**Bedside knee exerciser: product brief**

**Who and why**
- Patients recovering from hip, knee or ankle surgery need one leg bent and straightened slowly for hours, while they lie in bed.
- Wards and hire firms need a continuous passive motion machine that one person can carry, set up and wipe down.

**What it must do**
- Carry a leg of 20 kg and move the knee from -5° to 120°.
- At top speed, make a full bend in 70 s or less.
- Fit either leg, 400 to 510 mm from knee to sole, with 100 mm of thigh adjustment. Staff set it without tools.
- Support the foot, tilting at least 15° and turning at least 25° each way.
- Hold the leg where it is if power fails.

**Safety**
- The patient can stop it from the pillow, and staff can stop it at the machine.
- It reverses when the leg resists.
- No finger or heel may be crushed between moving and fixed parts.
- Electrical safety to IEC 60601-1.

**Size and supply**
- Footprint on the mattress no longer than 1.2 m at the longest setting. Overall width no more than 400 mm.
- Mass under 13 kg.
- 230 V mains, 65 W, through a standard IEC 60320 C14 inlet.

**Surroundings**
- Indoors, on a soft mattress, wiped with disinfectant between patients.

**Business**
- 1,500 machines a year.
- A middle-priced product. Cost matters, but hire firms pay for long life.
- The maker builds medical equipment in small series. Money for tooling is limited, so large mouldings must come from simple two-part tools. Assembly is by hand at benches.

## Design

**1. Loads and motions**

The leg weighs 20 × 9.81 = 196 N. The machine moves it slowly, so the static force governs, and it must hold that force with the power off. The mattress gives no firm base, so the drive's forces must close inside the machine.

**2. Where to put the drive**

- *A motor at the knee.* A 90 mm geared motor along the hinge axis would reach about 241 mm from the centreline. With 181 mm on the other side, that makes 422 mm, over the 400 limit. It would also ride on the moving frame.
- *A carriage on a low rail.* The motor stays at the foot end and the leg frame folds above the rail. I choose this.

A strut, fixed rigidly to the calf frame, is hinged to the carriage. Two rear links rise from the hip end to pivots under the calf tubes. The thigh frame hangs from the knee hinges, and two short links tie it to the rear links. One carriage stroke of 561.5 mm therefore moves both calf and thigh.

**3. Fitting long thighs**

Lengthening only the rear links fails. At the longest setting the two arms measure 462 + 378 = 840 mm, but at the foot-end buffer their pivots would stand only 712 mm apart, so the knee could not straighten. A permanently longer rail would cure this but make every machine 110 mm longer. Instead the hip end draws out of the rail by the same amount as the links. Both lock every 10 mm up to 110 mm. The price is that staff must set two pairs of knobs to the same tick. Unequal ticks shift the knee's range; then only the knee sensor, with its comparators at -6° and 121°, guards it, which has to be tested.

**4. Screw, motor and holding**

The worst force comes with the leg nearly straight. I take the leg's weight on the calf tubes, above the rear links' pivots. At the longest setting, at the buffer, that point rises 2.4 mm per millimetre of carriage: 196 × 2.4 = 470 N. With the weight centred at the knee the need rises to about 600 N. The leg frame weighs an estimated 4.2 kg. Taken at the same 2.4 mm, though most of it rises less, it adds 4.2 × 9.81 × 2.4 = 99 N. Shoe friction of 0.1 adds 2 × 699 × 49.8 / 57.3 × 0.1 = 122 N, which makes 821 N.

- A toothed belt would run back under that force and hang on a brake alone. A Tr12 × 3 screw has a lead angle of about 5°, below the friction angle of a bronze nut, so it holds by itself while the nut is sound.
- Geared to 200 rpm and 0.9 N m, the motor would give only 700 N. Geared to 165 rpm it has 1.1 N m and gives 2π × 1.1 / 0.003 × 0.37 = 850 N. That leaves 29 N for friction in the pivots. The current limit caps the force at 1,020 N.
- At 165 rpm the carriage moves 8.25 mm/s, so the full stroke takes 68 s.
- Two angular contact bearings take the thrust at the motor end. There the highest leg load compresses less than 100 mm of screw. The bearing at the hip end floats.

**5. Rail, carriage and blade**

The rail is a 6063-T6 extrusion, 120 × 42.5 × 654 mm. One section gives the carriage tracks, screw ports, cable ducts and bores for the sliding hip end.

The strut's pin stands 50 mm above the screw, so the drive force tips the carriage. Four acetal shoes at 57 mm spacing take this: 1,020 × 49.8 / 57.3 = 886 N, or 443 N each, before the leg's weight is added. The force leaves the slot through a 6 mm steel blade. Just above the rail it sees 1,020 × 23.8 / 625 = 39 MPa.

**6. Leg frame**

- Side tubes lie 278 mm apart. Slides of 15 × 2 mm steel tube run in 19 mm tubes, guided by brass liners and plugs.
- The rear link's slide is loaded most at its base block. With the leg nearly straight, 1,020 N of thrust gives each side about 520 N on a 36.6 mm lever: 19 N m / 235 mm³ = 81 MPa, against a yield point of 235 MPa.
- The thigh knobs carry coned dogs that enter index holes, since a slip there would change the linkage. The calf knobs only clamp, so calf length is stepless.
- The hip end slides on two 15 × 3 mm tubes. In each, a knob pushes a wedge that lifts a dog into a seat in the rail. The knobs stay at the hip end, while the locks stay deep in the rail.
- Both knee hinges use the same two castings, so two dies serve four halves. A potentiometer under one cap reads the angle.

**7. Foot**

An aluminium yoke turns on two hubs, held by disc springs and fibre washers. With friction of 0.3, two hubs give 2 × 1750 × 0.3 × 0.0115 = 12 N m. Pins in arc slots end the movement at 20° of tilt and 29° of turn each way. The footplate's swivel lies in a well under the heel cover.

**8. Stopping and pinching**

- The stop button's contact lies in the motor's 24 V feed, in series with a relay. The start key on the hand controller drops that relay, and so does a pulled plug.
- Safety edges beside the rail's slot block flexion when a heel or hand presses them. A third edge in the control housing's notch blocks extension.
- Limit switches cut the motor at each end but let it drive back.
- Comparators block the bridge outside the knee's range, even if the controller fails.
- The motor's current, as the measure of force, reverses the machine at a limit that follows the knee angle. One fixed limit at the force cap would average 1,020 × 0.5615 m / 2.32 rad = 247 N m on the knee. The controller holds a table of the force that the empty frame needs at each angle and in each direction, and of the force that a leg adds. It scales only the leg's part to the patient's weight, which staff enter. It reverses 80 N above the sum of both: 80 × 0.5615 / 2.32 = 19 N m on average.

**9. Cables**

Live and neutral cross the control housing in one sheathed cable, apart from low-voltage wiring. The knee sensor's lead follows a rail duct, then the left base block and rear link. A retractile coil takes up each slide. A loose loop crosses the upper pivot, between a gland and a cable tie. No two plugs on the main board are alike.

**10. Making 1,500 a year**

- *Extruded:* rail and carriage. Constant sections repay their dies.
- *Moulded:* control and hip shells in ABS V0, with openings that taper from the seam so the tools need no slides. The footplate is PA6-GF30.
- *Die cast:* knee halves, 6,000 a year.
- *Gravity die cast:* strut lugs, whose two sockets meet inside.
- *Laser-cut, some bent:* chassis plates, bracket, blade, short links, tabs and yoke.
- *Sawn or bent tube:* the leg frame, welded and then chromed.
- *Milled or turned:* bearing blocks, base blocks, hubs, studs and liners.
- *Bought:* gear motor, screw and nut, bearings, supply, switches, safety edges, knobs, displays and fasteners.

**11. Assembly**

1. Fit the blade, shoes, screw and nut to the carriage. Slide it into the rail and add the foot-end bearing block.
2. Put wedges and dogs into the welded hip chassis. Drop the hip-end block between the tubes' flats, slide the rail on with the dogs sunk, and screw it up.
3. Add chassis, motor, limit switches, rail end and boards.
4. Fit the lower control shell and plug in the lid's leads while the lid is held open. Then close the housing and snap in the mains switch.
5. Fit the lower hip shell, the rear links on their posts, then the upper hip shell.
6. Bond and pin the leg frame, lower it on and pin it. Add sensor and short links.
7. Slide in the foot unit, then fit its stop screws and all the knobs.

For service, both housings open with screws from below. The bonded frame joints do not come apart.

**12. Check against the brief**

| Target | Verdict |
|---|---|
| 20 kg leg | To be tested: with the weight centred at the knee 600 + 99 + 122 = 821 N needed, 850 N rated; the frame's share is an estimate, and only 29 N are left for the pivots; if they take more, the motor must be stronger |
| Knee -5° to 120° | To be tested: buffers lie at -6.7° and 126° at the shortest thigh, but 120.3° at the longest, where the limit switch has almost no margin; if it trips before 120°, the stroke must grow |
| Bend in 70 s | To be tested: 561.5 / 8.25 = 68 s; with only 2 s in hand it has to be timed under load |
| Knee to sole 400–510 mm | Met: 357 to 570 mm |
| Thigh adjustment 100 mm | Met: 110 mm |
| Foot 15° and 25° | Met: 20° and 29° |
| Either leg, set without tools | Met: the leg frame is symmetrical, with knobs and friction joints. To be tested: the grip of the calf knobs, and of the swivel with 840 × 0.3 × 0.0115 = 2.9 N m |
| Two-part tools for large mouldings | Met: no slides in the housings or footplate |
| Holds without power | Missed: the screw locks itself by its lead angle, but a worn, oiled nut leaves little margin; a spring-applied brake on the motor must hold the leg. With no friction in the thread, the force cap would turn the screw back with 1,020 × 0.003 / 2π = 0.49 N m. Between the motor's tabs and the shell only 26 - 3 = 23 mm are free, and the motor's leads pass there. The brake's size, its supply and a longer housing have to be worked out |
| Patient and staff stops | To be tested: both are provided, but the hand controller's lead isn't in the model yet and must reach the pillow |
| Reversal on resistance | To be tested: the reversing current follows the knee angle; its table has to be measured with the frame empty and with weighted dummy legs |
| No crushing | Missed: with a straight leg the knee hinges close to 50 - 21.5 - 9.5 = 19 mm above the rear links, under the 25 mm for a finger; they need a guard or more room. To be tested: the gap under the bow, 29 mm by the sum below, and the other gaps between the links |
| IEC 60601-1 | To be tested, once leakage currents, creepage distances and the earth path are worked out |
| Footprint 1.2 m | Met: 950 to 1,060.5 mm |
| Width 400 mm | Met: 363 mm over the knobs |
| Under 13 kg | To be weighed; estimate 11 kg |
| 65 W, C14 inlet | Met: motor and electronics take about 24 × 1.56 + 5 × 0.5 = 40 W, which stays under 65 W at any supply efficiency above 62% |
| Wiping | Missed: the keys lie under closed film, but the housings are not sealed against spills; a drip cover must shield the power supply and mains terminals without overheating them. The cut-outs for the inlet and the mains switch cross the shells' seam, so a spill can also run in along their bodies, below a plain roof. The cover's shape round the mains leads has to be worked out, and the supply's heat under it tried. Alcohol can craze acrylic and ABS, so windows and shells need a trial with the wards' disinfectants |
| Soft mattress | Not shown: the 8 mm feet may sink in and shut the floor's vents; heat and sideways tipping have to be tried |
| Long life | Not shown: wear of the nut, whose stripped thread no brake would hold, and fatigue at the link slides' set screw holes have to be worked out |
| Cost | Not costed: pieces, tools and assembly have to be priced |

With a straight leg, a bow that hung 65 mm below the thigh tubes would come within an estimated 4 mm of the hip housing. Nothing guards that gap, so the bow hangs only 40 mm deep. This leaves 4 + 65 - 40 = 29 mm, where ISO 13854 asks 25 mm for a finger. Since the 4 mm is an estimate, the gap has to be measured with a leg in place. The thigh's room above the bow, 40 - 7.5 = 32.5 mm below the tubes' axes, has to be checked too.

Weak spots that stay open:
- Beyond about 530 mm from knee to sole, with a long thigh, the heel reaches the rail's safety edges before 120°. At both longest settings flexion ends near 100°.
- The thigh frame's effective hip centre wanders more at long settings; how far it drags the leg has to be worked out.

To the buyer: the model that follows contains neither the brake, the drip cover nor a guard at the knee hinges. All three protect the patient, and all hold up release. The slings that carry the leg and the foot's straps are missing too.

design.py (build123d, millimetres) builds the pieces and their assembly, and ends with product, the parts list, where each made piece names the folder of its shop programs. Its other words: bodies: what moves as one, the first standing still; joins: how the copies of a body hold; joints: a tree, each at 0 in the pose drawn; stops: copies that meet at the end of a range; loops: pins that close a linkage; couples: gears, screws, belts and cables; followers: pushed along until they touch; cables: drawn only; order: each copy with the way it comes from, and how far; show: about six seconds of the product at work; carries: the load of its use; yearly: how many are made in a year; spec: the ratings, loads, sizes and flows of such a product; drives: what moves each axis; tools: tool points with their payload; unit: two parts of one bought reducer or screw. Part 1 of 5:

FILE: design.py
"""Continuous passive motion knee machine: a screw-driven carriage folds a telescopic leg frame."""
from functools import cache
from math import acos, atan2, cos, degrees, dist, radians, sin, tan

from build123d import *

# x runs across the machine toward the mains inlet, y from the nose of the control housing to the hip end.


def polar(point, length, angle):
    """The point that lies length from point, in the direction angle."""
    return (point[0] + length * cos(radians(angle)), point[1] + length * sin(radians(angle)))


def bearing(a, b):
    """The direction from a to b."""
    return degrees(atan2(b[1] - a[1], b[0] - a[0]))


def pairs(*points):
    """Each point and its image on the other side of the machine."""
    return [(hand * p[0], *p[1:]) for p in points for hand in HANDS]


HANDS = (1, -1)  # inlet side, switch side
ORIGIN = (0, 0)

# Linkage: lengths, and the angles at which it stands
SIDE_X = 139  # plane of the side tubes
BASE = (918, 36.5)  # base pivots, y and z
LINK_ANGLE, LINK_BEND = 155, 45
BLOCK_REACH, BLOCK_RISE = 77, 53  # from the base pivot to the face where the link starts
LINK_KNOB, LINK_STRAIGHT, LINK_TIP = 90, 227, 55
CALF_ANGLE = 190.5
TAB_ALONG, TAB_DROP = 111, 24
LUG_ALONG, ANKLE_ALONG = 226, 371
STRUT_ANGLE, STRUT_L = 31, 283
THIGH_ANGLE, THIGH_PIN, BOW_ALONG, THIGH_END = -32, 182, 203, 213
LINK_FOOT = polar(polar(BASE, BLOCK_REACH, LINK_ANGLE), BLOCK_RISE, LINK_ANGLE - 90)
LINK_MID = polar(LINK_FOOT, LINK_KNOB, LINK_ANGLE)
UPPER = polar(polar(LINK_FOOT, LINK_STRAIGHT, LINK_ANGLE), LINK_TIP, LINK_ANGLE - LINK_BEND)
KNEE = polar(polar(UPPER, -TAB_ALONG, CALF_ANGLE), TAB_DROP, CALF_ANGLE - 90)
LUG = polar(KNEE, LUG_ALONG, CALF_ANGLE)
ANKLE = polar(KNEE, ANKLE_ALONG, CALF_ANGLE)
PIN = polar(LUG, STRUT_L, CALF_ANGLE + STRUT_ANGLE)
THIGH_EYE = polar(KNEE, THIGH_PIN, THIGH_ANGLE)
SHORT_L = dist(LINK_MID, THIGH_EYE)
TRAVEL = (-109.5, 452)  # carriage, from buffer to buffer: the limit switches trip first, with the knee past -5 and 120 degrees
THIGH_SET, CALF_SET = (0, 110.5), (-66, 147)  # the hip end draws out of the rail as far as the thigh is lengthened
ANKLE_SWING, SWIVEL_SWING = 20, 29

# Mouldings
WALL, DRAFT, SHUT_OFF = 3, 1.5, 3
ROOT_R = WALL / 2  # inside corners between walls
LIP_H, LIP_IN, LIP_PLAY = 2.5, 1.6, 0.15
BOSS_D, WELL_D, WELL_WALL, WELL_FLOOR = 7, 7.6, 2, 2.5
BOSS_DEEP = 11.5

# Control housing
CASE_FLOOR, CASE_SEAM, CASE_TOP = 8, 31.5, 75.5
NOSE_R, NOSE_FLARE, NOSE_DRAFT = 94, 8, 2
WING_ROOT, WING_SWEEP = (65, 27.5), 11
WING_FRONT, WING_BACK = polar(WING_ROOT, 73.5, WING_SWEEP), (162.9, 181)
WING_FRONT_R, WING_BACK_R = 21, 16
CREASE_Y, WING_SLOPE = 155, 11.6
PANEL_SLOPE = 4.9
CASE_EDGE, CASE_COVE, CASE_FOOT_R = 5, 10, 4
COLLAR_HALF, COLLAR_END, COLLAR_R, COLLAR_TOP, COLLAR_CROWN_R = 66, 221, 7, 64, 350
COLLAR_NOTCH, COLLAR_NOTCH_Y = 19, 180.8
APRON_HALF, APRON_Z, NOTCH_EDGE_L = 21, (58, 70.5), 34  # the notch's end wall carries a safety edge, which stops the extension on a finger ahead of the blade
CASE_SCREWS = pairs((38, 25, 49.5), (126, 66, 42), (143, 165, 61))  # x, y and the height where the shells meet
CASE_FEET = pairs((112, 84), (112, 165))
VENT_AT, VENT_PITCH, VENT_SIZE, VENTS = (-94, 122), 7, (2.5, 28), 6  # under the main board; the floor under the supply is closed
MAINS_Z, ROCKER_ALONG, INLET_ALONG = 27.3, 34, 33
ROCKER_CUT, INLET_CUT, INLET_SCREW = (22.2, 30.4), (27.5, 32), 20  # IEC 60320 C14 inlet with fuse drawer
MAINS_D, CRADLE_AT, CRADLE_SIZE = 6.4, (38, 38, 54), (2.6, 15)  # the sheathed mains cable lies in two cradles
STOP_AT, STOP_HOLE = (-111, 45), 16.25  # far enough from the collar for a palm
SOCKET_AT, SOCKET_HOLE = (-79, 22), 12.2  # GX12 socket for the hand controller

# Key panel, laid out on its slope from the middle of the panel
PANEL_Y, PANEL_SIZE, PANEL_R = 91, (137, 98), 25
OVERLAY_T, OVERLAY_SINK = 0.3, 0.7
VIEW, WINDOW, WINDOW_T = (66, 37), (70, 41), 1
PANEL_VIEW = (-26.5, 20)
KEY_SIZES = {"square": (17, 10), "oval": (15, 11), "start": (24, 13)}
KEY_R, KEY_RISE = 2.5, 0.35  # the keys are pillows in the closed film, and stay below the panel's face
PANEL_KEYS = {
    "square": [*[(24, 36 - 13 * row) for row in range(4)], (-42, -27), (-12, -27)],
    "oval": [(50, 29), (50, 4), (19.5, -19.5), (52, -19.5)],
    "start": [(36, -38.5)],
}
BOARD_T, BOARD_SINK, SWITCH_H = 1.6, 9, 8.5
DISPLAY = (71, 43, 5.6)
PANEL_BOARD, PANEL_BOARD_X, PANEL_PILOT = (142, 96), -3, (2.3, 6.8)
PANEL_SCREWS = [(-69, 43), (63, 43), (-69, -38), (63, -38), (2, -9), (38, 16.5)]

# Rail
RAIL_Y, RAIL_HALF, RAIL_Z, RAIL_WALL = (186, 840), 60, (11, 53.5), 2
RAIL_TOP_R, RAIL_FOOT_R, RAIL_PLAY = 13, 9, 0.3
STRIP_X, STRIP_TOP, STRIP_END = (5.8, 17.4), 58, 786  # the strips beside the slot are safety edges: a heel or hand pressed on one stops the flexion
SLOT_HALF = 7.3
SCREW_Z = 30
WEB_X, TRACK_X, TRACK_HALF = 31.2, 25, 6.25
PORT_X, PORT_DZ, PORT_D, PORT_GAP = 36.5, 9, 4.2, 2.1  # M5 screw ports
END_L, END_WALL, END_ROOT_R, END_LOW, END_DRAFT = 23, 2, 1, 30, 0.7  # cover on the rail's hip end
LEAD_D, LEAD_Z = 1.6, 40  # the knee sensor's lead, and its height in the rail's duct

# The hip end slides on two guide tubes in the rail. In each a knob pushes a wedge, and this lifts a coned dog into one of a row of seats, at the pitch of the thigh's index
GUIDE_X, GUIDE_Z, GUIDE_Y = 49.5, 21, (660, 897)
GUIDE_D, GUIDE_WALL, GUIDE_PLAY, GUIDE_FLAT = 15, 3, 0.3, 1.5
WELD_NUT = (11, 5)  # DIN 929 M6
WEDGE_D, WEDGE_L, WEDGE_RAMP, WEDGE_FREE = 8.5, 223, 30, 4  # four turns of the knob let the dog down into its tube
DOG_AT, DOG_HOLE, DOG_D, DOG_CONE = 13, 6, 5.9, 1.8
SEAT_WAY, SEAT_PILOT, SEAT_ROOF = 6.2, 2.5, 0.8  # the seats are sunk through holes in the rail's floor, into a thicker roof of the bore
SCALE_X, SCALE_Y = (21, 29), 766  # the nose of the hip housing stands on a tick at each setting up to 90, and at the rail's end at 100

# Hip housing
HIP_FLOOR, HIP_SEAM, HIP_PLAY = 2, 20.5, 0.8
HIP_Y, HIP_HALF, HIP_NOSE_R, HIP_SHOULDER_R = (763, 950), 115, 138, 78
FORK_Y, FORK_R, FORK_TIP_R = 958, 90, 9
HIP_CROWN, HIP_CROWN_R, HIP_EDGE = (808, 68), 420, 4.5
EAR_AT, EAR_R, EAR_TOP, EAR_EDGE, EAR_COVE = (80, 828), 56, 35, 6, 4
HIP_NOTCH, HIP_NOTCH_Y, HIP_NOTCH_R = 16.5, 828, 8
HIP_SCREWS = pairs((72, 797, 53), (68, 872, 48))
HIP_FEET, HIP_FOOT_D, HIP_FOOT_H = pairs((117, 828)), 20, 3
HIP_HOLE_D, HIP_SINK = 4.8, 2.2  # ISO 273 coarse for M4, countersunk
TIP_FEET, TIP_FOOT_D = pairs((101, 936)), 12
HIP_FIXINGS = [*HIP_FEET, *pairs((88, 898))]
POST_D, POST_JOURNAL = 12, 8

# Hand controller, laid out from its cable end
HAND_AT = (312, 191)
HAND_L, HAND_HALF, HAND_HEAD, HAND_NECK = 174, 36.5, 53.5, 96
HAND_SEAM, HAND_FACE, HAND_TOP, HAND_RIM, HAND_WALL = 25.5, 28.5, 31, 5, 2.5
HAND_VIEW = (0, 134)
HAND_KEYS = {"square": [(17, 101), (17, 81), (-8, 43), (-24, 43)], "oval": [(13, 55)], "start": [(22, 25)]}
HAND_SCREWS, HAND_WELL = [*pairs((41, 155), (41, 115)), (-22, 18), (-12, 70)], (6.2, 2)
GRIPS, GRIP_W, GRIP_DEEP, GRIP_TOP = (25, 48, 71), 19, 0.8, 22
JACK_Z, JACK_HOLE, JACK_RING = HAND_FACE - BOARD_SINK - BOARD_T - 2.5, 8, 15

# Screw drive
LEAD, SCREW_D, JOURNAL = 3, 12, 8  # Tr12 x 3
BEARING_D, BEARING_W, BEARING_RING = 22, 7, 12.5  # two 708 A back to back take the thrust, a 608 floats
BLOCK_HALF, BLOCK_T, BLOCK_Z, BLOCK_BOLT_X, BLOCK_THREAD = 43, 18, (14, 44.5), 27, 11
BEARING_SEAT = 2 * BEARING_W + 0.1  # the retainer seats on the block and leaves the outer rings 0.1 of end play
FOOT_BOLTS = pairs((BLOCK_BOLT_X, RAIL_Y[0] - BLOCK_T / 2))
RETAINER_T, RETAINER_X, RETAINER_THREAD = 3, 16, 8
BUFFER_X, BUFFER_D, BUFFER_H = 16, 10, 5
LIMIT_X, LIMIT_PITCH, LIMIT_PRESSED, LIMIT_T, LIMIT_THREAD = -21.2, 9.5, 15.7, 6.4, 4.4  # at the buffers the levers have 2.5 of stroke left
CARRIAGE_HALF, CARRIAGE_HUB, CARRIAGE_WING, CARRIAGE_NECK, CARRIAGE_TOP = 24.5, 26, 8, 8.5, 20.5
NUT_D, NUT_L, NUT_FLANGE, NUT_BOLT_X, NUT_SEAT, NUT_THREAD = 18, 24, 5, 13.5, 13, 9
NUT_PLAY, BLADE_PLAY = 0.4, 0.3  # a side, in the carriage as extruded
CARRIAGE_FRONT = RAIL_Y[0] + BUFFER_H + 0.1 - TRAVEL[0]
CARRIAGE_L = round(RAIL_Y[1] - BUFFER_H - 0.1 - TRAVEL[1] - CARRIAGE_FRONT, 1)
SHOE, SHOE_PEG, SHOE_PEGS, SHOE_SOCKET, SHOE_IN = (20, 12, 6.3), 4, 10, 5, 10
BLADE_T, BLADE_W, BLADE_FOOT, BLADE_PINS, BLADE_PIN_Z = 6, 25, (41, 50.4), (-6, 46), 45.2
BLADE_EYE, BLADE_PIN, BLADE_ROOT, BLADE_ROOT_R = 10, 4, 56, 4
MOTOR_Y, MOTOR_PCD, MOTOR_BOSS = 122, 28, 22  # 36 mm planetary gear motor
COUPLING_Y, COUPLING_D, COUPLING_HUB, TAIL_D = 128.5, 20, 10, 6
CHASSIS_T, CHASSIS_HALF, CHASSIS_Y, MOTOR_SLOT = 3, 134, (75, 175), 20.5
CHASSIS_Z = CASE_FLOOR + WALL
STANDOFF_D, STANDOFF_L, SUPPLY_STANDOFF_L = 4.2, 8, 10  # M3 clinch standoffs
MOUNTS = pairs((32, 72), (32, 108))
GROMMET_HOLE, GROMMET_OD, GROMMET_LIP = 8, 12, 1.8
BRACKET_T, BRACKET_FOOT, BRACKET_TOP = 1.5, (23, 41), 50
BRACKET_Z = CHASSIS_Z + CHASSIS_T + GROMMET_LIP
SUPPLY_AT, SUPPLY_SIZE, SUPPLY_HOLES = (93, 124), (76.2, 50.8), (69.85, 44.45)  # 3 x 2 inch open-frame supply, holes 2.75 x 1.75 inch
MAIN_AT, MAIN_HALF, MAIN_Y, MAIN_HOLES = (-90, 116), 42, (-40, 37), (76, 54)
EARTH_AT, EARTH_D = (62, 84), 4  # M4 clinch stud
HIP_PLATE_T, HIP_PLATE_X, HIP_PLATE_Y = 5, 109, (RAIL_Y[1] + 0.5, 942)
HIP_PLATE_Z = GUIDE_Z - GUIDE_D / 2 - HIP_PLATE_T
HIP_EAR_R, HIP_EAR_Y, HIP_EAR_LOW = 11, 852, 24

# Leg frame
OUTER_D, OUTER_WALL = 19, 1.2
SLIDE_D, SLIDE_WALL = 15, 2
STRUT_WALL, THIGH_D, THIGH_WALL, BEND_R = 2, 16, 1.5, 38
BASE_T, BASE_R, BASE_HEAD, BASE_HALF, BASE_HOLE, BASE_HOLE_UP = 22, 9.5, 28, 12, 9, 23
BASE_SINK, BASE_SEAT, BASE_SOCKET, BASE_SET, BASE_DUCT_D = 6.1, POST_JOURNAL + 2, 22, 12.5, 8
SET_L, SET_DOG, SET_DOG_L = 10, 3.5, 1.5  # the set screw's dog enters the link slide and clocks it
LINER_D, LINER_L, LINER_FLANGE = 16.8, 14, 1.5
PLUG_L, PLUG_SEAT, PLUG_SEAT_L, PLUG_BORE = 6, 11.2, 10, 4
INDEX_D, INDEX_PITCH, INDEXES, INDEX_DOG_L = 4.2, 10, 12, 1.8  # holes that take the coned dogs of the thigh knobs
TICK_DEEP = 0.3  # a tick comes out of the liner at each thigh setting
KEYWAY_W, KEYWAY_DEEP, STOP_SCREW = 3, 1.2, 2.5  # a screw in each slide's keyway ends the pull-out, with the knob in or out
KNOB_D, KNOB_T, KNOB_HUB, KNOB_HUB_L, KNOB_STUD, KNOB_STUD_L = 36, 12, 14, 7, 6, 16
CALF_KNOB = 263
LINK_SLIDE_END, CALF_SLIDE_END = 206.5, 99  # the slides' tips
FORK_L, FORK_SLOT, FORK_DEEP, FORK_PIN, FORK_SINK = 24, 5.3, 12, 6, 8.6
FORK_WINDOW, FORK_WINDOW_AT, FORK_WINDOW_DEEP = (5, 8), -18.5, 6
TAB_T, TAB_KNEE, TAB_FOOT, TAB_R = 5, 16, 10, 8.5
TAB_STOP, TAB_STOP_FROM = -36, 6  # a flat on the tab meets the floor of the fork's slot when the knee is 10 degrees past straight
GLAND_D, GLAND_H, TIE_AT, TIE_BAND = 6, 9, 26, (2.5, 1)  # a gland in the fork and a tie beyond the tab hold the sensor's lead on both sides of the pivot
SHORT_X, SHORT_T, SHORT_W, SHORT_ARCH = 11.5, 5, 17, 11
STUD_D, STUD_JOURNAL, LINK_STUD_END, THIGH_STUD_END = 13, 10, 21.7, 19
BOW_SAG = 40  # with a straight leg it leaves room for a finger above the hip housing
STRUT_BAR, STRUT_CORNER, STRUT_SHOULDER = 30, 70, 168
CLEVIS_W, CLEVIS_SLOT, CLEVIS_R, CLEVIS_DEEP, CLEVIS_L, CLEVIS_PIN = 24, 12, 9, 14, 25.5, 8
SLEEVE_D, SLEEVE_ENDS, BRANCH_D, BRANCH_L, BRANCH_FLOOR, LUG_BOSS = 25, (-9, 56), 23.5, 58, 38, 22.5
KNEE_R, KNEE_T, KNEE_GAP, KNEE_FOLD = 21.5, 12.5, 0.15, 52
CAP_D, CAP_T, CAP_SCREW, CAP_THREAD = 42.6, 2.5, 16.75, 6.5
SOCKET_L, SOCKET_FLOOR, SOCKET_ROOT, SOCKET_WALL, SOCKET_PIN = 50, 26, 23.3, 2.75, 32.5
KNEE_POCKET, KNEE_GROOVE, KNEE_WEB, KNEE_RIB = 12, (14.5, 19), 4.7, 3
SOCKET_COLLAR, SOCKET_SEAM, SOCKET_EDGE = 4.5, 0.5, 0.8
AXLE_D, AXLE_SEAT, AXLE_HUB, SHIM_T, SENSOR_T, SENSOR_SHAFT = 8, 8.5, 9.5, 1, 4.4, 4
SENSOR_D, SENSOR_TAIL = 15, 7
BOND, FINE_BOND, PIN_GRIP = 0.25, 0.06, 0.03  # play of a drilled and of a reamed socket that is bonded, interference of a dowel

# Foot unit, laid out from the ankle axis
YOKE_T, YOKE_H, YOKE_BACK, YOKE_HALF, YOKE_R, YOKE_END, YOKE_END_R = 5, 73, 66, 124, 30, 36, 35
SWIVEL_H, SWIVEL_SINK, SLOT_R, SLOT_PIN = -22, 6.2, 41, 6
HUB_D, HUB_FLANGE, HUB_FLANGE_T, HUB_CONE, HUB_L = 25, 46, 5, 33, 27
HUB_SLOT_R, HUB_SLOT_W, HUB_PIN = 18.3, 5.5, 5
HUB_GAP, HUB_PAST, HUB_SPIGOT, ANKLE_SPRING = 0.5, 5, 12, 1.55
SOLE_HALF, SOLE_ENDS, SOLE_R = 56, (-41, 195), 8
SOLE_STEP, SOLE_STEP_AT, SOLE_RAMP, SOLE_RAMP_R, SOLE_COVE = 5, 56, 45, 10, 3  # the heel lies deeper to take the swivel, so a blended ramp crosses the back
SOLE_RIM, HEEL_RIM, WING_HALF, WING_FROM = 14, 37, 68, 62
STRAP_X, STRAP_W, STRAP_ENDS = 61.5, 5, (101, 184)
# The swivel's springs and screw lie in a well of the heel, under a cover on ribs that is flush with the forefoot
HEEL_COVER, HEEL_COVER_R, HEEL_COVER_T = (-52.6, 52.6, -37.6, 56.1), 6.7, 1
SOLE_RIB, SOLE_RIB_R, SOLE_RIB_PITCH, SOLE_RIBS, SLOT_PIN_SEAT = 1.8, 0.75, 15, 7, 5.5
SWIVEL_WELL, SWIVEL_FLOOR, COVER_Z = 28.6, 2, SOLE_STEP + WALL - HEEL_COVER_T
SWIVEL_SHIM, SWIVEL_SPRING, SWIVEL_FLANGE, SWIVEL_BORE, SWIVEL_HEAD = (20, 28, 0.5), 1.1, (28, 2), 5.3, 11.3
SLEEVE_L = HUB_GAP + SWIVEL_FLOOR + SWIVEL_SHIM[2] + 2 * SWIVEL_SPRING


COARSE = {2: 0.4, 2.5: 0.45, 3: 0.5, 4: 0.7, 5: 0.8, 6: 1}  # ISO metric pitches
UP = (Align.CENTER, Align.CENTER, Align.MIN)
DOWN = (Align.CENTER, Align.CENTER, Align.MAX)
CUT = Mode.SUBTRACT


def turned(*profile):
    """A body of revolution about z, from (radius, z) corners."""
    with BuildPart() as body:
        with BuildSketch(Plane.XZ):
            with BuildLine():
                Polyline(*profile, close=True)
            make_face()
        revolve(axis=Axis.Z)
    return body.part


def drilled(d, depth, mouth=0.0, point=True):
    """A hole down from z = 0, with a lead-in of that diameter and the drill's point."""
    lead = [(mouth / 2, 0), (d / 2, (d - mouth) / 2)] if mouth else [(d / 2, 0)]
    return turned((0, 0), *lead, (d / 2, -depth), (0, -depth - 0.3 * d * point))


def tapped(d, depth):
    """A blind thread down from z = 0, with the tap drill's hole beyond it."""
    core, deep = (d - COARSE[d]) / 2, depth + 2 * COARSE[d]
    return turned((0, 0), (d / 2, 0), (d / 2, -depth), (core, -depth), (core, -deep), (0, -deep - 0.6 * core))


def peg(x, y, z0, z1, d, draft=1.0):
    """An upright boss or core pin that is d across at z0 and narrows toward z1."""
    way = 1 if z1 > z0 else -1
    return Solid.make_cone(d / 2, d / 2 - abs(z1 - z0) * tan(radians(draft)), abs(z1 - z0), Plane((x, y, z0), z_dir=(0, 0, way)))


def drafted(sketch, z0, z1, draft=DRAFT):
    """The sketch at height z0, drawn to z1 with walls that lean in."""
    with BuildPart() as body:
        face = sketch.face() if (sketch.face().normal_at().Z > 0) == (z1 > z0) else -sketch.face()
        extrude(face.moved(Location((0, 0, z0))), amount=abs(z1 - z0), taper=draft)
    return body.part


def inset(sketch, by):
    """The sketch's outline moved in."""
    with BuildSketch() as smaller:
        add(sketch)
        if by:
            rim = offset(amount=-by, kind=Kind.INTERSECTION).face().outer_wire()
            add(Face(Wire([Edge.make_three_point_arc(e @ 0, e @ 0.5, e @ 1) if e.geom_type == GeomType.OFFSET else e for e in rim.edges()])), mode=Mode.REPLACE)
    return smaller.sketch


def oblong(x0, x1, y0, y1, r=0.0):
    """A rectangle between those edges, with round corners."""
    with BuildSketch() as shape:
        with Locations(((x0 + x1) / 2, (y0 + y1) / 2)):
            RectangleRounded(x1 - x0, y1 - y0, r) if r else Rectangle(x1 - x0, y1 - y0)
    return shape.sketch


def corners(sketch, *points):
    """The sketch's vertices nearest to those points."""
    return [sketch.vertices().sort_by_distance((*p, 0))[0] for p in points]


def above(body, z):
    """The edges that lie wholly above that height."""
    return [e for e in body.edges() if min((e @ t).Z for t in (0, 0.5, 1)) > z]


def touch(point, centre, r, way):
    """Where a line from point touches the circle, on its left (1) or right (-1)."""
    return polar(centre, r, bearing(centre, point) - way * degrees(acos(r / dist(point, centre))))


def facing(point, z_dir, x_dir=None):
    """The place at point whose z axis looks along z_dir."""
    return Location(Plane(point, x_dir=x_dir, z_dir=z_dir))


def along(angle):
    """A direction in the side view, measured up from +y."""
    return (0, cos(radians(angle)), sin(radians(angle)))


def side(x, point, angle=0.0, hand=1):
    """The place of a piece that lies in a side plane: its x axis at that angle, its z axis across the machine."""
    return facing((x, *point), (hand, 0, 0), along(angle))


def well(x, y, floor, top, d=WELL_D, seat=WELL_FLOOR):
    """A hollow post that takes a screw from below: its outside, and the hole in it."""
    flare = 2 * (top - floor) * tan(radians(0.8))
    hole = peg(x, y, floor - 1, top - seat, d + flare, 0.8) + peg(x, y, top - seat - 1, top + 1, d / 2 + 0.3)
    return peg(x, y, floor + 1, top, d + 2 * WELL_WALL + flare, 0.8), hole


# ---------------------------------------------------------------- control housing


def slope_plane(y, z, angle):
    """The plane through that line across the machine, falling toward the nose."""
    return Plane((0, y, z), x_dir=(1, 0, 0), z_dir=along(90 + angle))


WING_PLANE = slope_plane(CREASE_Y, CASE_TOP, WING_SLOPE)
PANEL_Z = CASE_TOP - (CREASE_Y - PANEL_Y) * tan(radians(PANEL_SLOPE))
PANEL_PLANE = slope_plane(PANEL_Y, PANEL_Z, PANEL_SLOPE)
PANEL = Location(PANEL_PLANE)


def wing_front(hand, distance):
    """The place on a wing's front wall, z out of it and y up."""
    x, y = polar(WING_ROOT, distance, WING_SWEEP)
    return Location((hand * x, y, CASE_SEAM), (0, 0, hand * WING_SWEEP)) * Rot(90 + DRAFT, 0, 0) * Pos(0, MAINS_Z - CASE_SEAM)


def back_wall(x, z):
    """The place on the back wall of the upper or the lower shell, z out of it."""
    return Pos(x, WING_BACK[1], CASE_SEAM) * Rot((DRAFT if z > CASE_SEAM else -DRAFT) - 90, 0, 0) * Pos(0, CASE_SEAM - z)


INLET, ROCKER = wing_front(1, INLET_ALONG), wing_front(-1, ROCKER_ALONG)
STOP, SOCKET = back_wall(*STOP_AT), back_wall(*SOCKET_AT)


def wing_outline():
    with BuildSketch() as plan:
        left, right = pairs(WING_FRONT)[::-1]
        Polygon((0, WING_ROOT[1] - WING_ROOT[0] * tan(radians(WING_SWEEP))), right, *pairs(WING_BACK), left, align=None)
        fillet(corners(plan, left, right), WING_FRONT_R)
        fillet(corners(plan, *pairs(WING_BACK)), WING_BACK_R)
    return plan.sketch


def nose_outline():
    cheek = polar((0, NOSE_R), NOSE_R, -NOSE_FLARE)
    tail = polar(cheek, NOSE_R, 90 - NOSE_FLARE)
    with BuildSketch() as plan:
        with BuildLine():
            ThreePointArc(pairs(cheek)[1], ORIGIN, cheek)
            Polyline(cheek, *pairs(tail), pairs(cheek)[1])
        make_face()
    return plan.sketch


def collar_outline():
    return oblong(-COLLAR_HALF, COLLAR_HALF, CREASE_Y, COLLAR_END, COLLAR_R)


@cache
def case_outline():
    """The control housing at its seam."""
    with BuildSketch() as plan:
        add([wing_outline(), nose_outline(), collar_outline()])
        fillet(corners(plan, *pairs(WING_ROOT)), CASE_COVE)
        fillet(corners(plan, *pairs((COLLAR_HALF, WING_BACK[1]))), ROOT_R)
    return plan.sketch


@cache
def case_roof(depth):
    """The upper shell's body, that far under its skin."""
    with BuildPart() as wings:
        add(drafted(inset(wing_outline(), depth), CASE_SEAM, CASE_TOP - depth))
        split(bisect_by=WING_PLANE.offset(-depth), keep=Keep.BOTTOM)
        fillet(wings.edges().sort_by_distance((0, CREASE_Y, CASE_TOP))[0], 2 * CASE_EDGE)
        fillet([e for e in above(wings, CASE_SEAM + 1) if abs(e.center().X) > 1 or e.center().Y > CREASE_Y + 9], CASE_EDGE)
    with BuildPart() as nose:
        add(drafted(inset(nose_outline(), depth), CASE_SEAM, CASE_TOP + 5, NOSE_DRAFT))
        split(bisect_by=PANEL_PLANE.offset(-depth), keep=Keep.BOTTOM)
        fillet([e for e in above(nose, CASE_SEAM + 1) if e.center().Y < CREASE_Y - 9], CASE_EDGE - depth)
        split(bisect_by=slope_plane(CREASE_Y - 2, CASE_TOP - depth, -70), keep=Keep.BOTTOM)
    with BuildPart() as collar:
        add(drafted(inset(collar_outline(), depth), CASE_SEAM, CASE_TOP))
        with Locations((0, COLLAR_END, COLLAR_TOP - COLLAR_CROWN_R)):
            Cylinder(COLLAR_CROWN_R - depth, COLLAR_END, rotation=(90, 0, 0), mode=Mode.INTERSECT)
        fillet(above(collar, CASE_SEAM + 1), CASE_EDGE - depth)
    with BuildPart() as roof:
        add([wings.part, nose.part])
        fillet([e for e in roof.edges() if e.center().Y < CREASE_Y - 9 and WING_ROOT[0] < abs(e.center().X) < NOSE_R + 15 and abs(WING_PLANE.to_local_coords(e.center()).Z + depth) < 0.01 and e.geom_type != GeomType.LINE], CASE_COVE + depth / 3)
        add(collar.part)
        fillet([e for e in above(roof, CASE_SEAM - 1) if CASE_SEAM + 1 < e.center().Z < COLLAR_TOP + 1 and abs(e.center().X) < COLLAR_HALF and abs(e.center().Y + depth - WING_BACK[1]) < 1], ROOT_R + depth)
    return roof.part


def tray(outline, floor, seam, edge, depth, lip=0.0):
    """A lower shell's body, that far under its skin."""
    with BuildPart() as body:
        add(drafted(inset(outline, depth - lip * tan(radians(DRAFT))), seam + lip, floor + depth))
        fillet(body.faces().sort_by(Axis.Z)[0].edges(), edge - depth)
    return body.part


def case_tray(depth, lip=0.0):
    return tray(case_outline(), CASE_FLOOR, CASE_SEAM, CASE_FOOT_R, depth, lip)


def lip(outline, seam):
    """The tongue on a lower shell's rim, before the shell is hollowed."""
    return drafted(inset(outline, LIP_IN), seam, seam + LIP_H, 2)


def rebate(outline, seam):
    """The step in an upper shell's rim that takes the tongue."""
    return drafted(inset(outline, LIP_IN - LIP_PLAY), seam, seam + LIP_H + 2 * LIP_PLAY, 2)


def rail_way(y0, y1, seam, play=RAIL_PLAY, under=RAIL_PLAY / 3):
    """The opening that two shells leave round the rail, drafted from their seam."""
    half, low, high = RAIL_HALF + play, RAIL_Z[0] - under, RAIL_Z[1] + play
    lean = tan(radians(SHUT_OFF))
    wide = half + lean * max(high - RAIL_TOP_R - seam, seam - low - RAIL_FOOT_R)
    top, foot = (wide - lean * (high - seam), high), (wide - lean * (seam - low), low)
    with BuildPart() as way:
        with BuildSketch(Plane.XZ.offset(-y1)) as section:
            Polygon(pairs(foot)[1], foot, (wide, seam), *pairs(top), (-wide, seam), align=None)
            fillet(corners(section, *pairs(top)), RAIL_TOP_R)
            fillet(corners(section, *pairs(foot)), RAIL_FOOT_R)
        extrude(amount=y1 - y0)
    return way.part


def mains_cut(place, size):
    """A cut-out that straddles the seam, drafted from it."""
    (w, h), seam = (size[0] / 2, size[1] / 2), CASE_SEAM - MAINS_Z
    wide = w + (h + seam) * tan(radians(SHUT_OFF))
    with BuildPart() as cut:
        with BuildSketch(Plane(place).offset(2)):
            Polygon((-w, -h), (w, -h), (wide, seam), (w, h), (-w, h), (-wide, seam), align=None)
        extrude(amount=-WALL - 4)
    return cut.part


def case_openings():
    """What the side walls of both control shells leave open."""
    return [mains_cut(INLET, INLET_CUT), mains_cut(ROCKER, ROCKER_CUT), rail_way(COLLAR_END - COLLAR_R - 1, COLLAR_END + 3, CASE_SEAM)]


def key_outline(kind):
    w, h = KEY_SIZES[kind]
    with BuildSketch() as shape:
        if kind == "square":
            RectangleRounded(w, h, KEY_R)
        else:  # an oval of four arcs
            rise = 0.425 * w * w / h
            with Locations((0, h / 2 - rise)):
                Circle(rise)
            with Locations((0, rise - h / 2)):
                Circle(rise, mode=Mode.INTERSECT)
            fillet(shape.vertices().filter_by(lambda v: abs(v.Y) < 0.01), oval_end(w, h, rise))
    return shape.sketch


def oval_end(w, h, rise):
    """The end radius that makes an oval of that flank radius w long."""
    return (rise * h - (w * w + h * h) / 4) / (2 * rise - w)


def panel_outline(grow=0.0):
    w, h = (size / 2 + grow for size in PANEL_SIZE)
    with BuildSketch() as shape:
        add(oblong(-w, w, -h, h))
        fillet(corners(shape, *pairs((w, -h))), PANEL_R + grow)
        fillet(corners(shape, *pairs((w, h))), 1 + grow)
    return shape.sketch


def sunk(sketch, place, depth):
    """A pocket of that outline in a sloping face, its walls along the pull."""
    with BuildPart() as pocket:
        extrude(sketch.face().moved(place * Pos(0, 0, -depth)), amount=depth + 2, dir=(0, 0, 1))
    return pocket.part


def face_cuts(place, outline, view, keys, turn=0):
    """The overlay's recess, the window's seat, and the holes under the keys of a panel."""
    cuts = [sunk(outline, place, OVERLAY_SINK)] if outline else []
    cuts += [sunk(oblong(-WINDOW[0] / 2 - 0.25, WINDOW[0] / 2 + 0.25, -WINDOW[1] / 2 - 0.25, WINDOW[1] / 2 + 0.25, 1), place * Pos(*view), OVERLAY_SINK + WINDOW_T)]
    through = [(oblong(-VIEW[0] / 2, VIEW[0] / 2, -VIEW[1] / 2, VIEW[1] / 2, 1), Pos(*view))]
    through += [(key_outline(kind), Pos(*at) * Rot(0, 0, turn)) for kind, spots in keys.items() for at in spots]
    return cuts + [Solid.extrude(shape.face().moved(Pos(0, 0, -WALL) * place * at * Pos(0, 0, -WALL / 2)), (0, 0, 2 * WALL)) for shape, at in through]


def collar_notch():
    return drafted(oblong(-COLLAR_NOTCH, COLLAR_NOTCH, COLLAR_NOTCH_Y, COLLAR_END + 9, 1), COLLAR_TOP + 1, RAIL_Z[1] - 1, SHUT_OFF)


def notch_end(z):
    """The point of the notch's drafted end at that height, in the side view."""
    return COLLAR_NOTCH_Y + (COLLAR_TOP + 1 - z) * tan(radians(SHUT_OFF)), z


def apron():
    """The flat on the back wall that ends the notch, and reaches down to the strips."""
    foot, head = (notch_end(z) for z in APRON_Z)
    with BuildPart() as wall:
        with BuildSketch(Plane.YZ):
            Polygon(foot, head, (head[0] - WALL, head[1]), (foot[0] - WALL, foot[1]), align=None)
        extrude(amount=APRON_HALF, both=True)
    return wall.part


def screw_bosses(screws):
    """Bosses that hang from a roof, and their cored holes."""
    return [peg(x, y, z + BOSS_DEEP + 1.5, z, BOSS_D + 0.4) for x, y, z in screws], [peg(x, y, z, z + BOSS_DEEP, 2.9, 0.5) for x, y, z in screws]


@cache
def case_top_blank():
    """The upper control shell as it leaves the mould."""
    bosses, holes = screw_bosses(CASE_SCREWS)
    with BuildPart() as shell:
        add(case_roof(0))
        add([case_roof(WALL), rebate(case_outline(), CASE_SEAM)], mode=CUT)
        add([*bosses, apron()])
        for at in PANEL_SCREWS:  # pillars for the key board
            x, y, z = (PANEL * Pos(*at, -BOARD_SINK)).position
            add(split(peg(x, y, z + BOARD_SINK - 2, z - 1, 6.6), PANEL_PLANE.offset(-BOARD_SINK), mode=Mode.PRIVATE))
        add([*holes, *case_openings(), collar_notch()], mode=CUT)
        for cut in face_cuts(PANEL, panel_outline(), PANEL_VIEW, PANEL_KEYS):
            add(cut, mode=CUT)
    return shell.part


def make_case_top():
    with BuildPart() as shell:
        add(case_top_blank())
        with Locations(STOP):
            Cylinder(STOP_HOLE / 2, 3 * WALL, mode=CUT)
        with Locations(*[PANEL * Pos(*at, -BOARD_SINK) * Rot(180, 0, 0) for at in PANEL_SCREWS]):
            add(drilled(*PANEL_PILOT), mode=CUT)
    return shell.part


def cradle(hand):
    """A rib with a slot for the mains cable; the roof keeps the cable in it."""
    (x, y, z), (t, length), r = CRADLE_AT, CRADLE_SIZE, MAINS_D / 2
    with BuildPart() as rib:
        add(drafted(oblong(hand * x - t / 2, hand * x + t / 2, y - length / 2 - 1, y + length / 2 - 1), CASE_FLOOR + 1, z + r + 1, 0.6))
        with BuildSketch(Plane.YZ.offset(hand * x)):
            with BuildLine():
                seat = CenterArc((y, z), r + 0.05, 182, 176)
                Polyline(seat @ 1, (y + r + 0.3, z + 2 * r), (y - r - 0.3, z + 2 * r), seat @ 0)
            make_face()
        extrude(amount=t, both=True, mode=CUT)
    return rib.part


@cache
def case_bottom_blank():
    """The lower control shell as it leaves the mould."""
    posts, holes = zip(*[well(x, y, CASE_FLOOR, z) for x, y, z in CASE_SCREWS])
    with BuildPart() as shell:
        add([case_tray(0), lip(case_outline(), CASE_SEAM)])
        add(case_tray(WALL, LIP_H), mode=CUT)
        add([*posts, *[cradle(hand) for hand in HANDS]])
        add([*holes, *case_openings()], mode=CUT)
        with BuildSketch(Plane.XY.offset(CASE_FLOOR)):
            with Locations(*CASE_FEET):
                Circle(1.7)
            with Locations(*FOOT_BOLTS):  # room for their heads
                Circle(5.25)
            with Locations(VENT_AT):
                with GridLocations(VENT_PITCH, 0, VENTS, 1):
                    SlotOverall(*VENT_SIZE[::-1], rotation=90)
        extrude(amount=WALL, mode=CUT)
    return shell.part


def make_case_bottom():
    with BuildPart() as shell:
        add(case_bottom_blank())
        with Locations(*[INLET * Pos(hand * INLET_SCREW, 0) for hand in HANDS]):
            Cylinder(1.7, 3 * WALL, mode=CUT)
        with Locations(SOCKET):
            Cylinder(SOCKET_HOLE / 2, 3 * WALL, mode=CUT)
    return shell.part


# ---------------------------------------------------------------- hip housing


def fork_outline():
    with BuildSketch() as plan:
        with Locations((0, HIP_Y[0] + HIP_NOSE_R)):
            Circle(HIP_NOSE_R)
        add(oblong(-HIP_HALF, HIP_HALF, HIP_Y[0] - 1, HIP_Y[1]), mode=Mode.INTERSECT)
        fillet(corners(plan, *pairs((HIP_HALF, EAR_AT[1]))), HIP_SHOULDER_R)
        with Locations((0, FORK_Y)):
            Circle(FORK_R, mode=CUT)
        fillet(corners(plan, *pairs((HIP_HALF, HIP_Y[1]), (FORK_R, HIP_Y[1]))), FORK_TIP_R)
    return plan.sketch


def ear_outline(hand):
    with BuildSketch() as plan:
        with Locations(Location((hand * EAR_AT[0], EAR_AT[1]), 90 + 90 * hand)):
            Circle(EAR_R)
    return plan.sketch


@cache
def hip_outline():
    """The hip housing at its seam."""
    with BuildSketch() as plan:
        add([fork_outline(), *[ear_outline(hand) for hand in HANDS]])
        fillet(plan.vertices().filter_by(lambda v: abs(dist((abs(v.X), v.Y), EAR_AT) - EAR_R) < 0.01), EAR_COVE)
    return plan.sketch


@cache
def hip_roof(depth):
    """The upper hip shell's body, that far under its skin."""
    with BuildPart() as fork:
        add(drafted(inset(fork_outline(), depth), HIP_SEAM, HIP_CROWN[1] + 1))
        with Locations((0, HIP_CROWN[0], HIP_CROWN[1] - HIP_CROWN_R)):
            Cylinder(HIP_CROWN_R - depth, 3 * HIP_HALF, rotation=(0, 90, 0), mode=Mode.INTERSECT)
        add(drafted(inset(oblong(-HIP_NOTCH, HIP_NOTCH, HIP_Y[0] - 20, HIP_NOTCH_Y, HIP_NOTCH_R), -depth - 0.5), HIP_CROWN[1] + 1, HIP_SEAM), mode=CUT)
        fillet([e for e in fork.edges() if abs(abs(e.center().X) - HIP_NOTCH) < 4 and e.center().Y < HIP_Y[0] + 7 and abs((e % 0.5).Z) > 0.9], HIP_EDGE + 1 - depth)
        fillet(above(fork, HIP_SEAM + 1), HIP_EDGE - depth)
    with BuildPart() as roof:
        add(fork.part)
        for hand in HANDS:
            with BuildPart(mode=Mode.PRIVATE) as ear:
                add(drafted(inset(ear_outline(hand), depth), HIP_SEAM, EAR_TOP - depth))
                fillet(ear.edges().group_by(Axis.Z)[-1], EAR_EDGE - depth)
            add(ear.part)
            fillet(roof.edges(Select.NEW).filter_by(lambda e: e.center().Z > HIP_SEAM + 1), EAR_COVE + depth)
    return roof.part


def hip_tray(depth, lip=0.0):
    return tray(hip_outline(), HIP_FLOOR, HIP_SEAM, HIP_EDGE, depth, lip)


def post_slot(hand, play=0.0):
    """The slot in the upper shell that comes down over a pivot post."""
    r = POST_D / 2 + 0.5 - play
    with BuildPart() as slot:
        with BuildSketch(Plane.YZ.offset(hand * (HIP_HALF - 1.5))):
            with BuildLine():
                crown = CenterArc(BASE, r, 2, 176)
                Polyline(crown @ 1, (BASE[0] - r - 0.6, HIP_SEAM - 1), (BASE[0] + r + 0.6, HIP_SEAM - 1), crown @ 0)
            make_face()
        extrude(amount=WALL, both=True)
    return slot.part


def guide_way(hand):
    """The opening that both hip shells leave round a guide tube, in the bay of the fork, drafted from their seam."""
    x, r = hand * GUIDE_X, GUIDE_D / 2 + HIP_PLAY
    wide = r + r * tan(radians(SHUT_OFF))
    rim = [(r, GUIDE_Z - r, GUIDE_D / 2), (wide, HIP_SEAM, 0), (r, GUIDE_Z + r, GUIDE_D / 2)]
    with BuildPart() as way:
        extrude(rounded(rim).moved(facing((x, GUIDE_Y[1], 0), (0, -1, 0), (1, 0, 0))), amount=GUIDE_Y[1] - FORK_Y + FORK_R, dir=(0, -1, 0))
    return way.part


def hip_openings():
    """What the walls of the upper hip shell leave open."""
    end, half = HIP_NOTCH_Y + 8, STRIP_X[1] + HIP_PLAY
    strips = drafted(oblong(-half, half, HIP_Y[0] - 3, end), RAIL_Z[1], STRIP_TOP + HIP_PLAY, SHUT_OFF)
    return [rail_way(HIP_Y[0] - 3, end, HIP_SEAM, HIP_PLAY, HIP_PLAY), strips, *[post_slot(hand) for hand in HANDS], *[guide_way(hand) for hand in HANDS]]


@cache
def make_hip_top():
    bosses, holes = screw_bosses(HIP_SCREWS)
    with BuildPart() as shell:
        add(hip_roof(0))
        add([hip_roof(WALL), rebate(hip_outline(), HIP_SEAM)], mode=CUT)
        add(bosses)
        for cut in (*holes, *hip_openings()):
            add(cut, mode=CUT)
    return shell.part


def hip_mouth():
    """What the wall of the lower hip shell leaves open."""
    return rail_way(HIP_Y[0] - 3, HIP_Y[0] + 22, HIP_SEAM, HIP_PLAY, HIP_PLAY)


@cache
def make_hip_bottom():
    posts, holes = zip(*[well(x, y, HIP_FLOOR, z) for x, y, z in HIP_SCREWS])
    with BuildPart() as shell:
        add([hip_tray(0), lip(hip_outline(), HIP_SEAM)])
        add(hip_tray(WALL, LIP_H), mode=CUT)
        add([*posts, *[peg(x, y, HIP_FLOOR + 2, HIP_PLATE_Z, 13, 3) for x, y in HIP_FIXINGS]])
        add([peg(x, y, HIP_FLOOR + 2, HIP_PLATE_Z, 6, 3) for x, y in pairs((HIP_BEND_X - 2, TIP_FEET[0][1]))])  # pads between the chassis and the last feet
        add([*holes, hip_mouth(), *[guide_way(hand) for hand in HANDS]], mode=CUT)
        for d, spots in ((HIP_FOOT_D, HIP_FEET), (TIP_FOOT_D, TIP_FEET + HIP_FIXINGS[2:])):
            with Locations(*[(x, y, HIP_FOOT_H) for x, y in spots]):
                Cylinder(d / 2 + 0.3, 2, align=DOWN, mode=CUT)
        with Locations(*[facing((x, y, HIP_FOOT_H), (0, 0, -1)) for x, y in HIP_FIXINGS]):
            add(turned((0, 0), (HIP_HOLE_D / 2 + HIP_SINK, 0), (HIP_HOLE_D / 2, -HIP_SINK), (HIP_HOLE_D / 2 + 0.15, -8), (0, -8)), mode=CUT)
    return shell.part


# ---------------------------------------------------------------- hand controller


@cache
def hand_outline():
    """The hand controller at its seam."""
    heel, waist, shoulder, crown = (HAND_HALF, 4), (HAND_HALF, HAND_NECK - 6), (HAND_HEAD - 1, HAND_NECK + 3), (HAND_HEAD - 2, HAND_L - 6)
    with BuildSketch() as plan:
        with BuildLine():
            ThreePointArc(pairs(heel)[1], ORIGIN, heel)
            Polyline(heel, waist, shoulder)
            ThreePointArc(shoulder, (HAND_HEAD + 0.5, HAND_VIEW[1]), crown)
            ThreePointArc(crown, (0, HAND_L), pairs(crown)[1])
            ThreePointArc(pairs(crown)[1], (-HAND_HEAD - 0.5, HAND_VIEW[1]), pairs(shoulder)[1])
            Polyline(*[pairs(p)[1] for p in (shoulder, waist, heel)])
        make_face()
        fillet(corners(plan, *pairs(heel, shoulder, crown)), 10)
        fillet(corners(plan, *pairs(waist)), 8)
    return plan.sketch


HAND_PANEL = Pos(0, 0, HAND_FACE)
HAND_BOARD_Z = HAND_FACE - BOARD_SINK - BOARD_T


def hand_tray(depth):
    return tray(hand_outline(), 0, HAND_SEAM, CASE_EDGE, depth)


def jack_core():
    """The side core for the cable opening."""
    return turned((0, -4.5), (JACK_HOLE / 2 - 0.1, -4.5), (JACK_HOLE / 2, -0.9), (JACK_RING / 2 - 1, -0.9), (JACK_RING / 2 + 0.5, 0.3), (JACK_RING / 2 + 0.5, 45), (0, 45)).moved(facing((0, 0, JACK_Z), (0, -1, 0)))


@cache
def make_hand_bottom():
    posts, holes = zip(*[well(x, y, 0, HAND_BOARD_Z, *HAND_WELL) for x, y in HAND_SCREWS])
    grip_r = (GRIP_W**2 / 4 + GRIP_DEEP**2) / (2 * GRIP_DEEP)
    scoop = Cylinder(grip_r, HAND_SEAM, align=DOWN, rotation=(0, 0, 90)) & Box(3 * grip_r, GRIP_W + 2, HAND_SEAM, align=DOWN)
    with BuildPart() as shell:
        add(hand_tray(0))
        add(hand_tray(HAND_WALL), mode=CUT)
        add(posts)
        add([*holes, jack_core()], mode=CUT)
        for hand in HANDS:  # finger grips
            with Locations(*[Pos(hand * HAND_HALF, y, HAND_SEAM) * Rot(0, hand * DRAFT, 0) * Pos(hand * (grip_r - GRIP_DEEP), 0, GRIP_TOP - HAND_SEAM) for y in GRIPS]):
                add(scoop, mode=CUT)
    return shell.part


@cache
def make_hand_top():
    with BuildPart() as shell:
        add(drafted(hand_outline(), HAND_SEAM, HAND_TOP))
        fillet(shell.faces().sort_by(Axis.Z)[-1].edges(), 3)
        add(drafted(inset(hand_outline(), HAND_RIM - 0.6), HAND_TOP, HAND_FACE - OVERLAY_SINK, 10), mode=CUT)
        add(drafted(inset(hand_outline(), HAND_WALL + LIP_PLAY), HAND_SEAM, HAND_SEAM - LIP_H, 2))  # tongue
        add(drafted(inset(hand_outline(), HAND_WALL + LIP_IN), HAND_SEAM - LIP_H, HAND_SEAM, 2), mode=CUT)
        add([peg(x, y, HAND_SEAM + 1, HAND_BOARD_Z + BOARD_T, 6.2) for x, y in HAND_SCREWS])
        add([peg(x, y, HAND_BOARD_Z + BOARD_T, HAND_SEAM + 0.7, 2.35, 0.5) for x, y in HAND_SCREWS], mode=CUT)
        for cut in face_cuts(HAND_PANEL, None, HAND_VIEW, HAND_KEYS, 90):
            add(cut, mode=CUT)
    return shell.part


def overlay_blank(outline, view):
    with BuildSketch() as film:
        add(outline)
        with Locations(view):
            RectangleRounded(*VIEW, 1, mode=CUT)
    return film.sketch


def pillows(keys, z, turn=0):
    """The embossed keys, standing on that height."""
    return [drafted(key_outline(kind), z, z + KEY_RISE, 45).moved(Location(at, turn)) for kind, spots in keys.items() for at in spots]


def overlay(outline, view, keys, turn=0):
    """A closed film that wipes clean; the window is bonded under the rim of its one opening."""
    with BuildPart() as film:
        extrude(overlay_blank(outline, view), amount=OVERLAY_T, dir=(0, 0, 1))
        add(pillows(keys, OVERLAY_T, turn))
        add(pillows(keys, 0, turn), mode=CUT)
    return film.part


def panel_film():
    return panel_outline(-0.3), PANEL_VIEW, PANEL_KEYS


def hand_film():
    return inset(hand_outline(), HAND_RIM + 0.2), HAND_VIEW, HAND_KEYS, 90


def make_panel_overlay():
    return overlay(*panel_film())


def make_hand_overlay():
    return overlay(*hand_film())


def make_window():
    with BuildPart() as pane:
        with BuildSketch():
            RectangleRounded(*WINDOW, 1)
        extrude(amount=WINDOW_T)
    return pane.part


# ---------------------------------------------------------------- rail and screw drive


def rounded(half):
    """A section that is symmetric about its y axis, from the (x, y, radius) corners of one half."""
    full = [*half, *[(-x, y, r) for x, y, r in reversed(half)]]
    return section(full)

def section(points):
    """A sketch from (x, y, radius) corners."""
    with BuildSketch() as shape:
        Polygon(*[p[:2] for p in points], align=None)
        for radius in sorted({p[2] for p in points if p[2]}, reverse=True):
            fillet(corners(shape, *[p[:2] for p in points if p[2] == radius]), radius)
    return shape.sketch


@cache
def rail_section():
    """A slotted channel with two tracks, flanked by two cable ducts that carry the screw ports and the bores for the guide tubes."""
    (low, high), wall = RAIL_Z, RAIL_WALL
    tracks = [p for z in (SCREW_Z + TRACK_HALF + wall, SCREW_Z - TRACK_HALF) for p in ((WEB_X, z, 0.4), (TRACK_X, z, 0.5), (TRACK_X, z - wall, 0.5), (WEB_X, z - wall, 0.4))]
    duct = [(WEB_X + wall, low + wall, 1), (RAIL_HALF - wall, low + wall, RAIL_FOOT_R - wall), (RAIL_HALF - wall, high - wall, RAIL_TOP_R - wall), (WEB_X + wall, high - wall, 1)]
    bore = GUIDE_BORE / 2
    with BuildSketch() as profile:
        add(rounded([(RAIL_HALF, low, RAIL_FOOT_R), (RAIL_HALF, high, RAIL_TOP_R), (SLOT_HALF, high, 0.5), (SLOT_HALF, high - wall, 0.5), (WEB_X, high - wall, 1), *tracks, (WEB_X, low + wall, 1)]))
        add([section([(hand * x, z, r) for x, z, r in duct[::hand]]) for hand in HANDS], mode=CUT)
        with Locations(*pairs((GUIDE_X, GUIDE_Z), (GUIDE_X, GUIDE_Z + SEAT_ROOF))):
            Circle(bore + wall)
        with Locations(*PORTS):
            Circle(PORT_D / 2 + wall)
            Circle(PORT_D / 2, mode=CUT)
        with Locations(*pairs((GUIDE_X, GUIDE_Z))):
            Circle(bore, mode=CUT)
        with Locations(*pairs((WEB_X + wall + bore * 0.75, low + 2 * wall))):  # the corner under the lower port is one void with the bore
            RectangleRounded(1.5 * bore, 2 * wall, 1, mode=CUT)
        with Locations(*pairs((PORT_X + 3, SCREW_Z + PORT_DZ))):
            Rectangle(4, PORT_GAP, mode=CUT)
        with Locations(*pairs((PORT_X, SCREW_Z - PORT_DZ + 3))):
            Rectangle(PORT_GAP, 4, mode=CUT)
    return profile.sketch


RAIL_L = RAIL_Y[1] - RAIL_Y[0]
PORTS = pairs((PORT_X, SCREW_Z - PORT_DZ), (PORT_X, SCREW_Z + PORT_DZ))
PORT_THREAD = 16
GUIDE_BORE = GUIDE_D + 2 * GUIDE_PLAY
SEAT_APEX = (GUIDE_BORE + DOG_HOLE) / 2  # of the seats' 90 degree cone, above the bore's axis
SEATS = pairs(*[(GUIDE_X, RAIL_Y[1] - GUIDE_Y[0] - DOG_AT - n * INDEX_PITCH) for n in range(INDEXES)])
SCALE = [SCALE_Y + n * INDEX_PITCH for n in range(1, INDEXES)]
RAIL_TICKS = [(RAIL_Z[1], RAIL_Y[1] - y) for y in SCALE if y < RAIL_Y[1]]
END_TICKS = [(RAIL_Z[1] - (y - RAIL_Y[1]) * tan(radians(END_DRAFT)), RAIL_Y[1] + END_L - y) for y in SCALE if RAIL_Y[1] < y < RAIL_Y[1] + END_L]


def dog_seat():
    """About the bore's axis, z up: the way through the floor, the cone, and its pilot hole."""
    way, r, pilot, floor, roof = SEAT_WAY / 2, DOG_HOLE / 2, SEAT_PILOT / 2, RAIL_Z[0] - GUIDE_Z, GUIDE_BORE / 2 + RAIL_WALL + SEAT_ROOF
    return turned((0, floor), (way, floor), (way, 0), (r, 0), (r, SEAT_APEX - r), (pilot, SEAT_APEX - pilot), (pilot, roof + 1), (0, roof + 1))


def scale_ticks(ticks):
    """Engraved lines on both sides of a top face that looks along y, each at its (y, z)."""
    half = (SCALE_X[1] - SCALE_X[0]) / 2
    with BuildPart() as tick:
        with BuildSketch(Plane.YZ):
            RegularPolygon(TICK_DEEP, 4)
        extrude(amount=half, both=True)
        with Locations(*pairs((half, 0))):
            add(turned((0, -TICK_DEEP), (TICK_DEEP, 0), (0, TICK_DEEP)))
    return [facing(at, (0, 1, 0), (1, 0, 0)) * tick.part for at in pairs(*[(sum(SCALE_X) / 2, y, z) for y, z in ticks])]


def make_rail():
    """z runs from the hip end toward the nose."""
    with BuildPart() as rail:
        extrude(rail_section(), amount=RAIL_L)
        with Locations(*[(x, z, end) for x, z in PORTS for end in (PORT_THREAD / 2, RAIL_L - PORT_THREAD / 2)]):
            Cylinder(2.5, PORT_THREAD, mode=CUT)
        with Locations(*[facing((x, GUIDE_Z, z), (0, 1, 0)) for x, z in SEATS]):
            add(dog_seat(), mode=CUT)
        add(scale_ticks(RAIL_TICKS), mode=CUT)
    return rail.part


END_SCREWS, END_BOSS = pairs((RETAINER_X, SCREW_Z)), END_L - BLOCK_T
END_HOLES, END_HOLE_D = [(-LIMIT_X + step * LIMIT_PITCH / 2, END_L + BUFFER_H + 0.1 - LIMIT_PRESSED) for step in (-1, 1)], 5  # for the heads of the limit switch's screws


def end_section(depth):
    """The rail's outline above the guide tubes, that far under its skin and open below."""
    return rounded([(RAIL_HALF - depth, END_LOW - depth, 0), (RAIL_HALF - depth, RAIL_Z[1] - depth, RAIL_TOP_R - depth)])


def end_body(depth):
    """The cover's body, that far under its skin, rounded where its back meets its top and sides."""
    with BuildPart() as body:
        add(drafted(end_section(depth), END_L, depth, END_DRAFT))
        fillet(body.faces().sort_by(Axis.Z)[0].edges().sort_by(Axis.Y)[1:], END_ROOT_R + END_WALL - depth)
    return body.part


def rail_end_blank():
    """The cover over the hip block, its switch and the ducts, as it leaves the mould; z runs from its back toward the rail."""
    with BuildPart() as cover:
        add(end_body(0))
        add(end_body(END_WALL), mode=CUT)
        extrude(oblong(-RETAINER_X - 8, RETAINER_X + 8, SCREW_Z - BEARING_D / 2 - 1, END_LOW + 5, 4), amount=END_WALL)
        add([peg(x, y, END_WALL, END_BOSS, 7.5) for x, y in END_SCREWS])
        fillet([e for e in cover.edges().filter_by(GeomType.CIRCLE) if e.is_closed and abs(e.center().Z - END_WALL) < 0.01], END_ROOT_R)
        with Locations(*[facing((x, y, 0), (0, 0, -1)) for x, y in END_SCREWS]):
            add(drilled(3.4, END_BOSS, 6.9), mode=CUT)
        add(peg(-GUIDE_X, LEAD_Z, END_WALL, 0, 2.5 * LEAD_D), mode=CUT)
    return cover.part


def make_rail_end():
    with BuildPart() as cover:
        add(rail_end_blank())
        with Locations(*[facing((x, RAIL_Z[1], z), (0, 1, 0)) for x, z in END_HOLES]):
            Cylinder(END_HOLE_D / 2, 2 * END_WALL, align=DOWN, mode=CUT)
        add(scale_ticks(END_TICKS), mode=CUT)
    return cover.part


GUIDE_L = GUIDE_Y[1] - GUIDE_Y[0]
GUIDE_STOPS = (RAIL_Y[1] - THIGH_SET[1] - GUIDE_Y[0], RAIL_Y[1] + BLOCK_T - GUIDE_Y[0])
WEDGE_AT, WEDGE_LOW, RAMP = GUIDE_L - WEDGE_FREE - WEDGE_L, (GUIDE_D - WEDGE_D) / 2 - GUIDE_WALL, tan(radians(WEDGE_RAMP))  # it lies on the floor of its tube
DOG_FOOT, DOG_LIFT = (DOG_AT - WEDGE_AT) * RAMP - WEDGE_LOW, WEDGE_FREE * RAMP
DOG_L = SEAT_APEX - DOG_D / 2 + DOG_CONE - DOG_FOOT


def make_guide_tube():
    """x runs from its tip toward the hip, y inward; the ends of its flat meet the hip block, and end the travel. The dog's hole goes through, so that it suits both sides."""
    with BuildPart() as guide:
        add(tube(GUIDE_D, GUIDE_WALL, 0, GUIDE_L))
        extrude(oblong(*GUIDE_STOPS, GUIDE_D / 2 - GUIDE_FLAT, GUIDE_D), amount=GUIDE_D, both=True, mode=CUT)
        with Locations((DOG_AT, 0)):
            Cylinder(DOG_HOLE / 2, GUIDE_D, mode=CUT)
    return guide.part


def make_wedge():
    """A push rod with a ramp at its tip: x runs from the middle of the ramp to the knob's stud, y up."""
    with BuildPart() as wedge:
        add(rod(-WEDGE_D, WEDGE_L, WEDGE_D))
        split(bisect_by=Plane(ORIGIN, z_dir=polar(ORIGIN, 1, WEDGE_RAMP - 90)), keep=Keep.TOP)
    return wedge.part
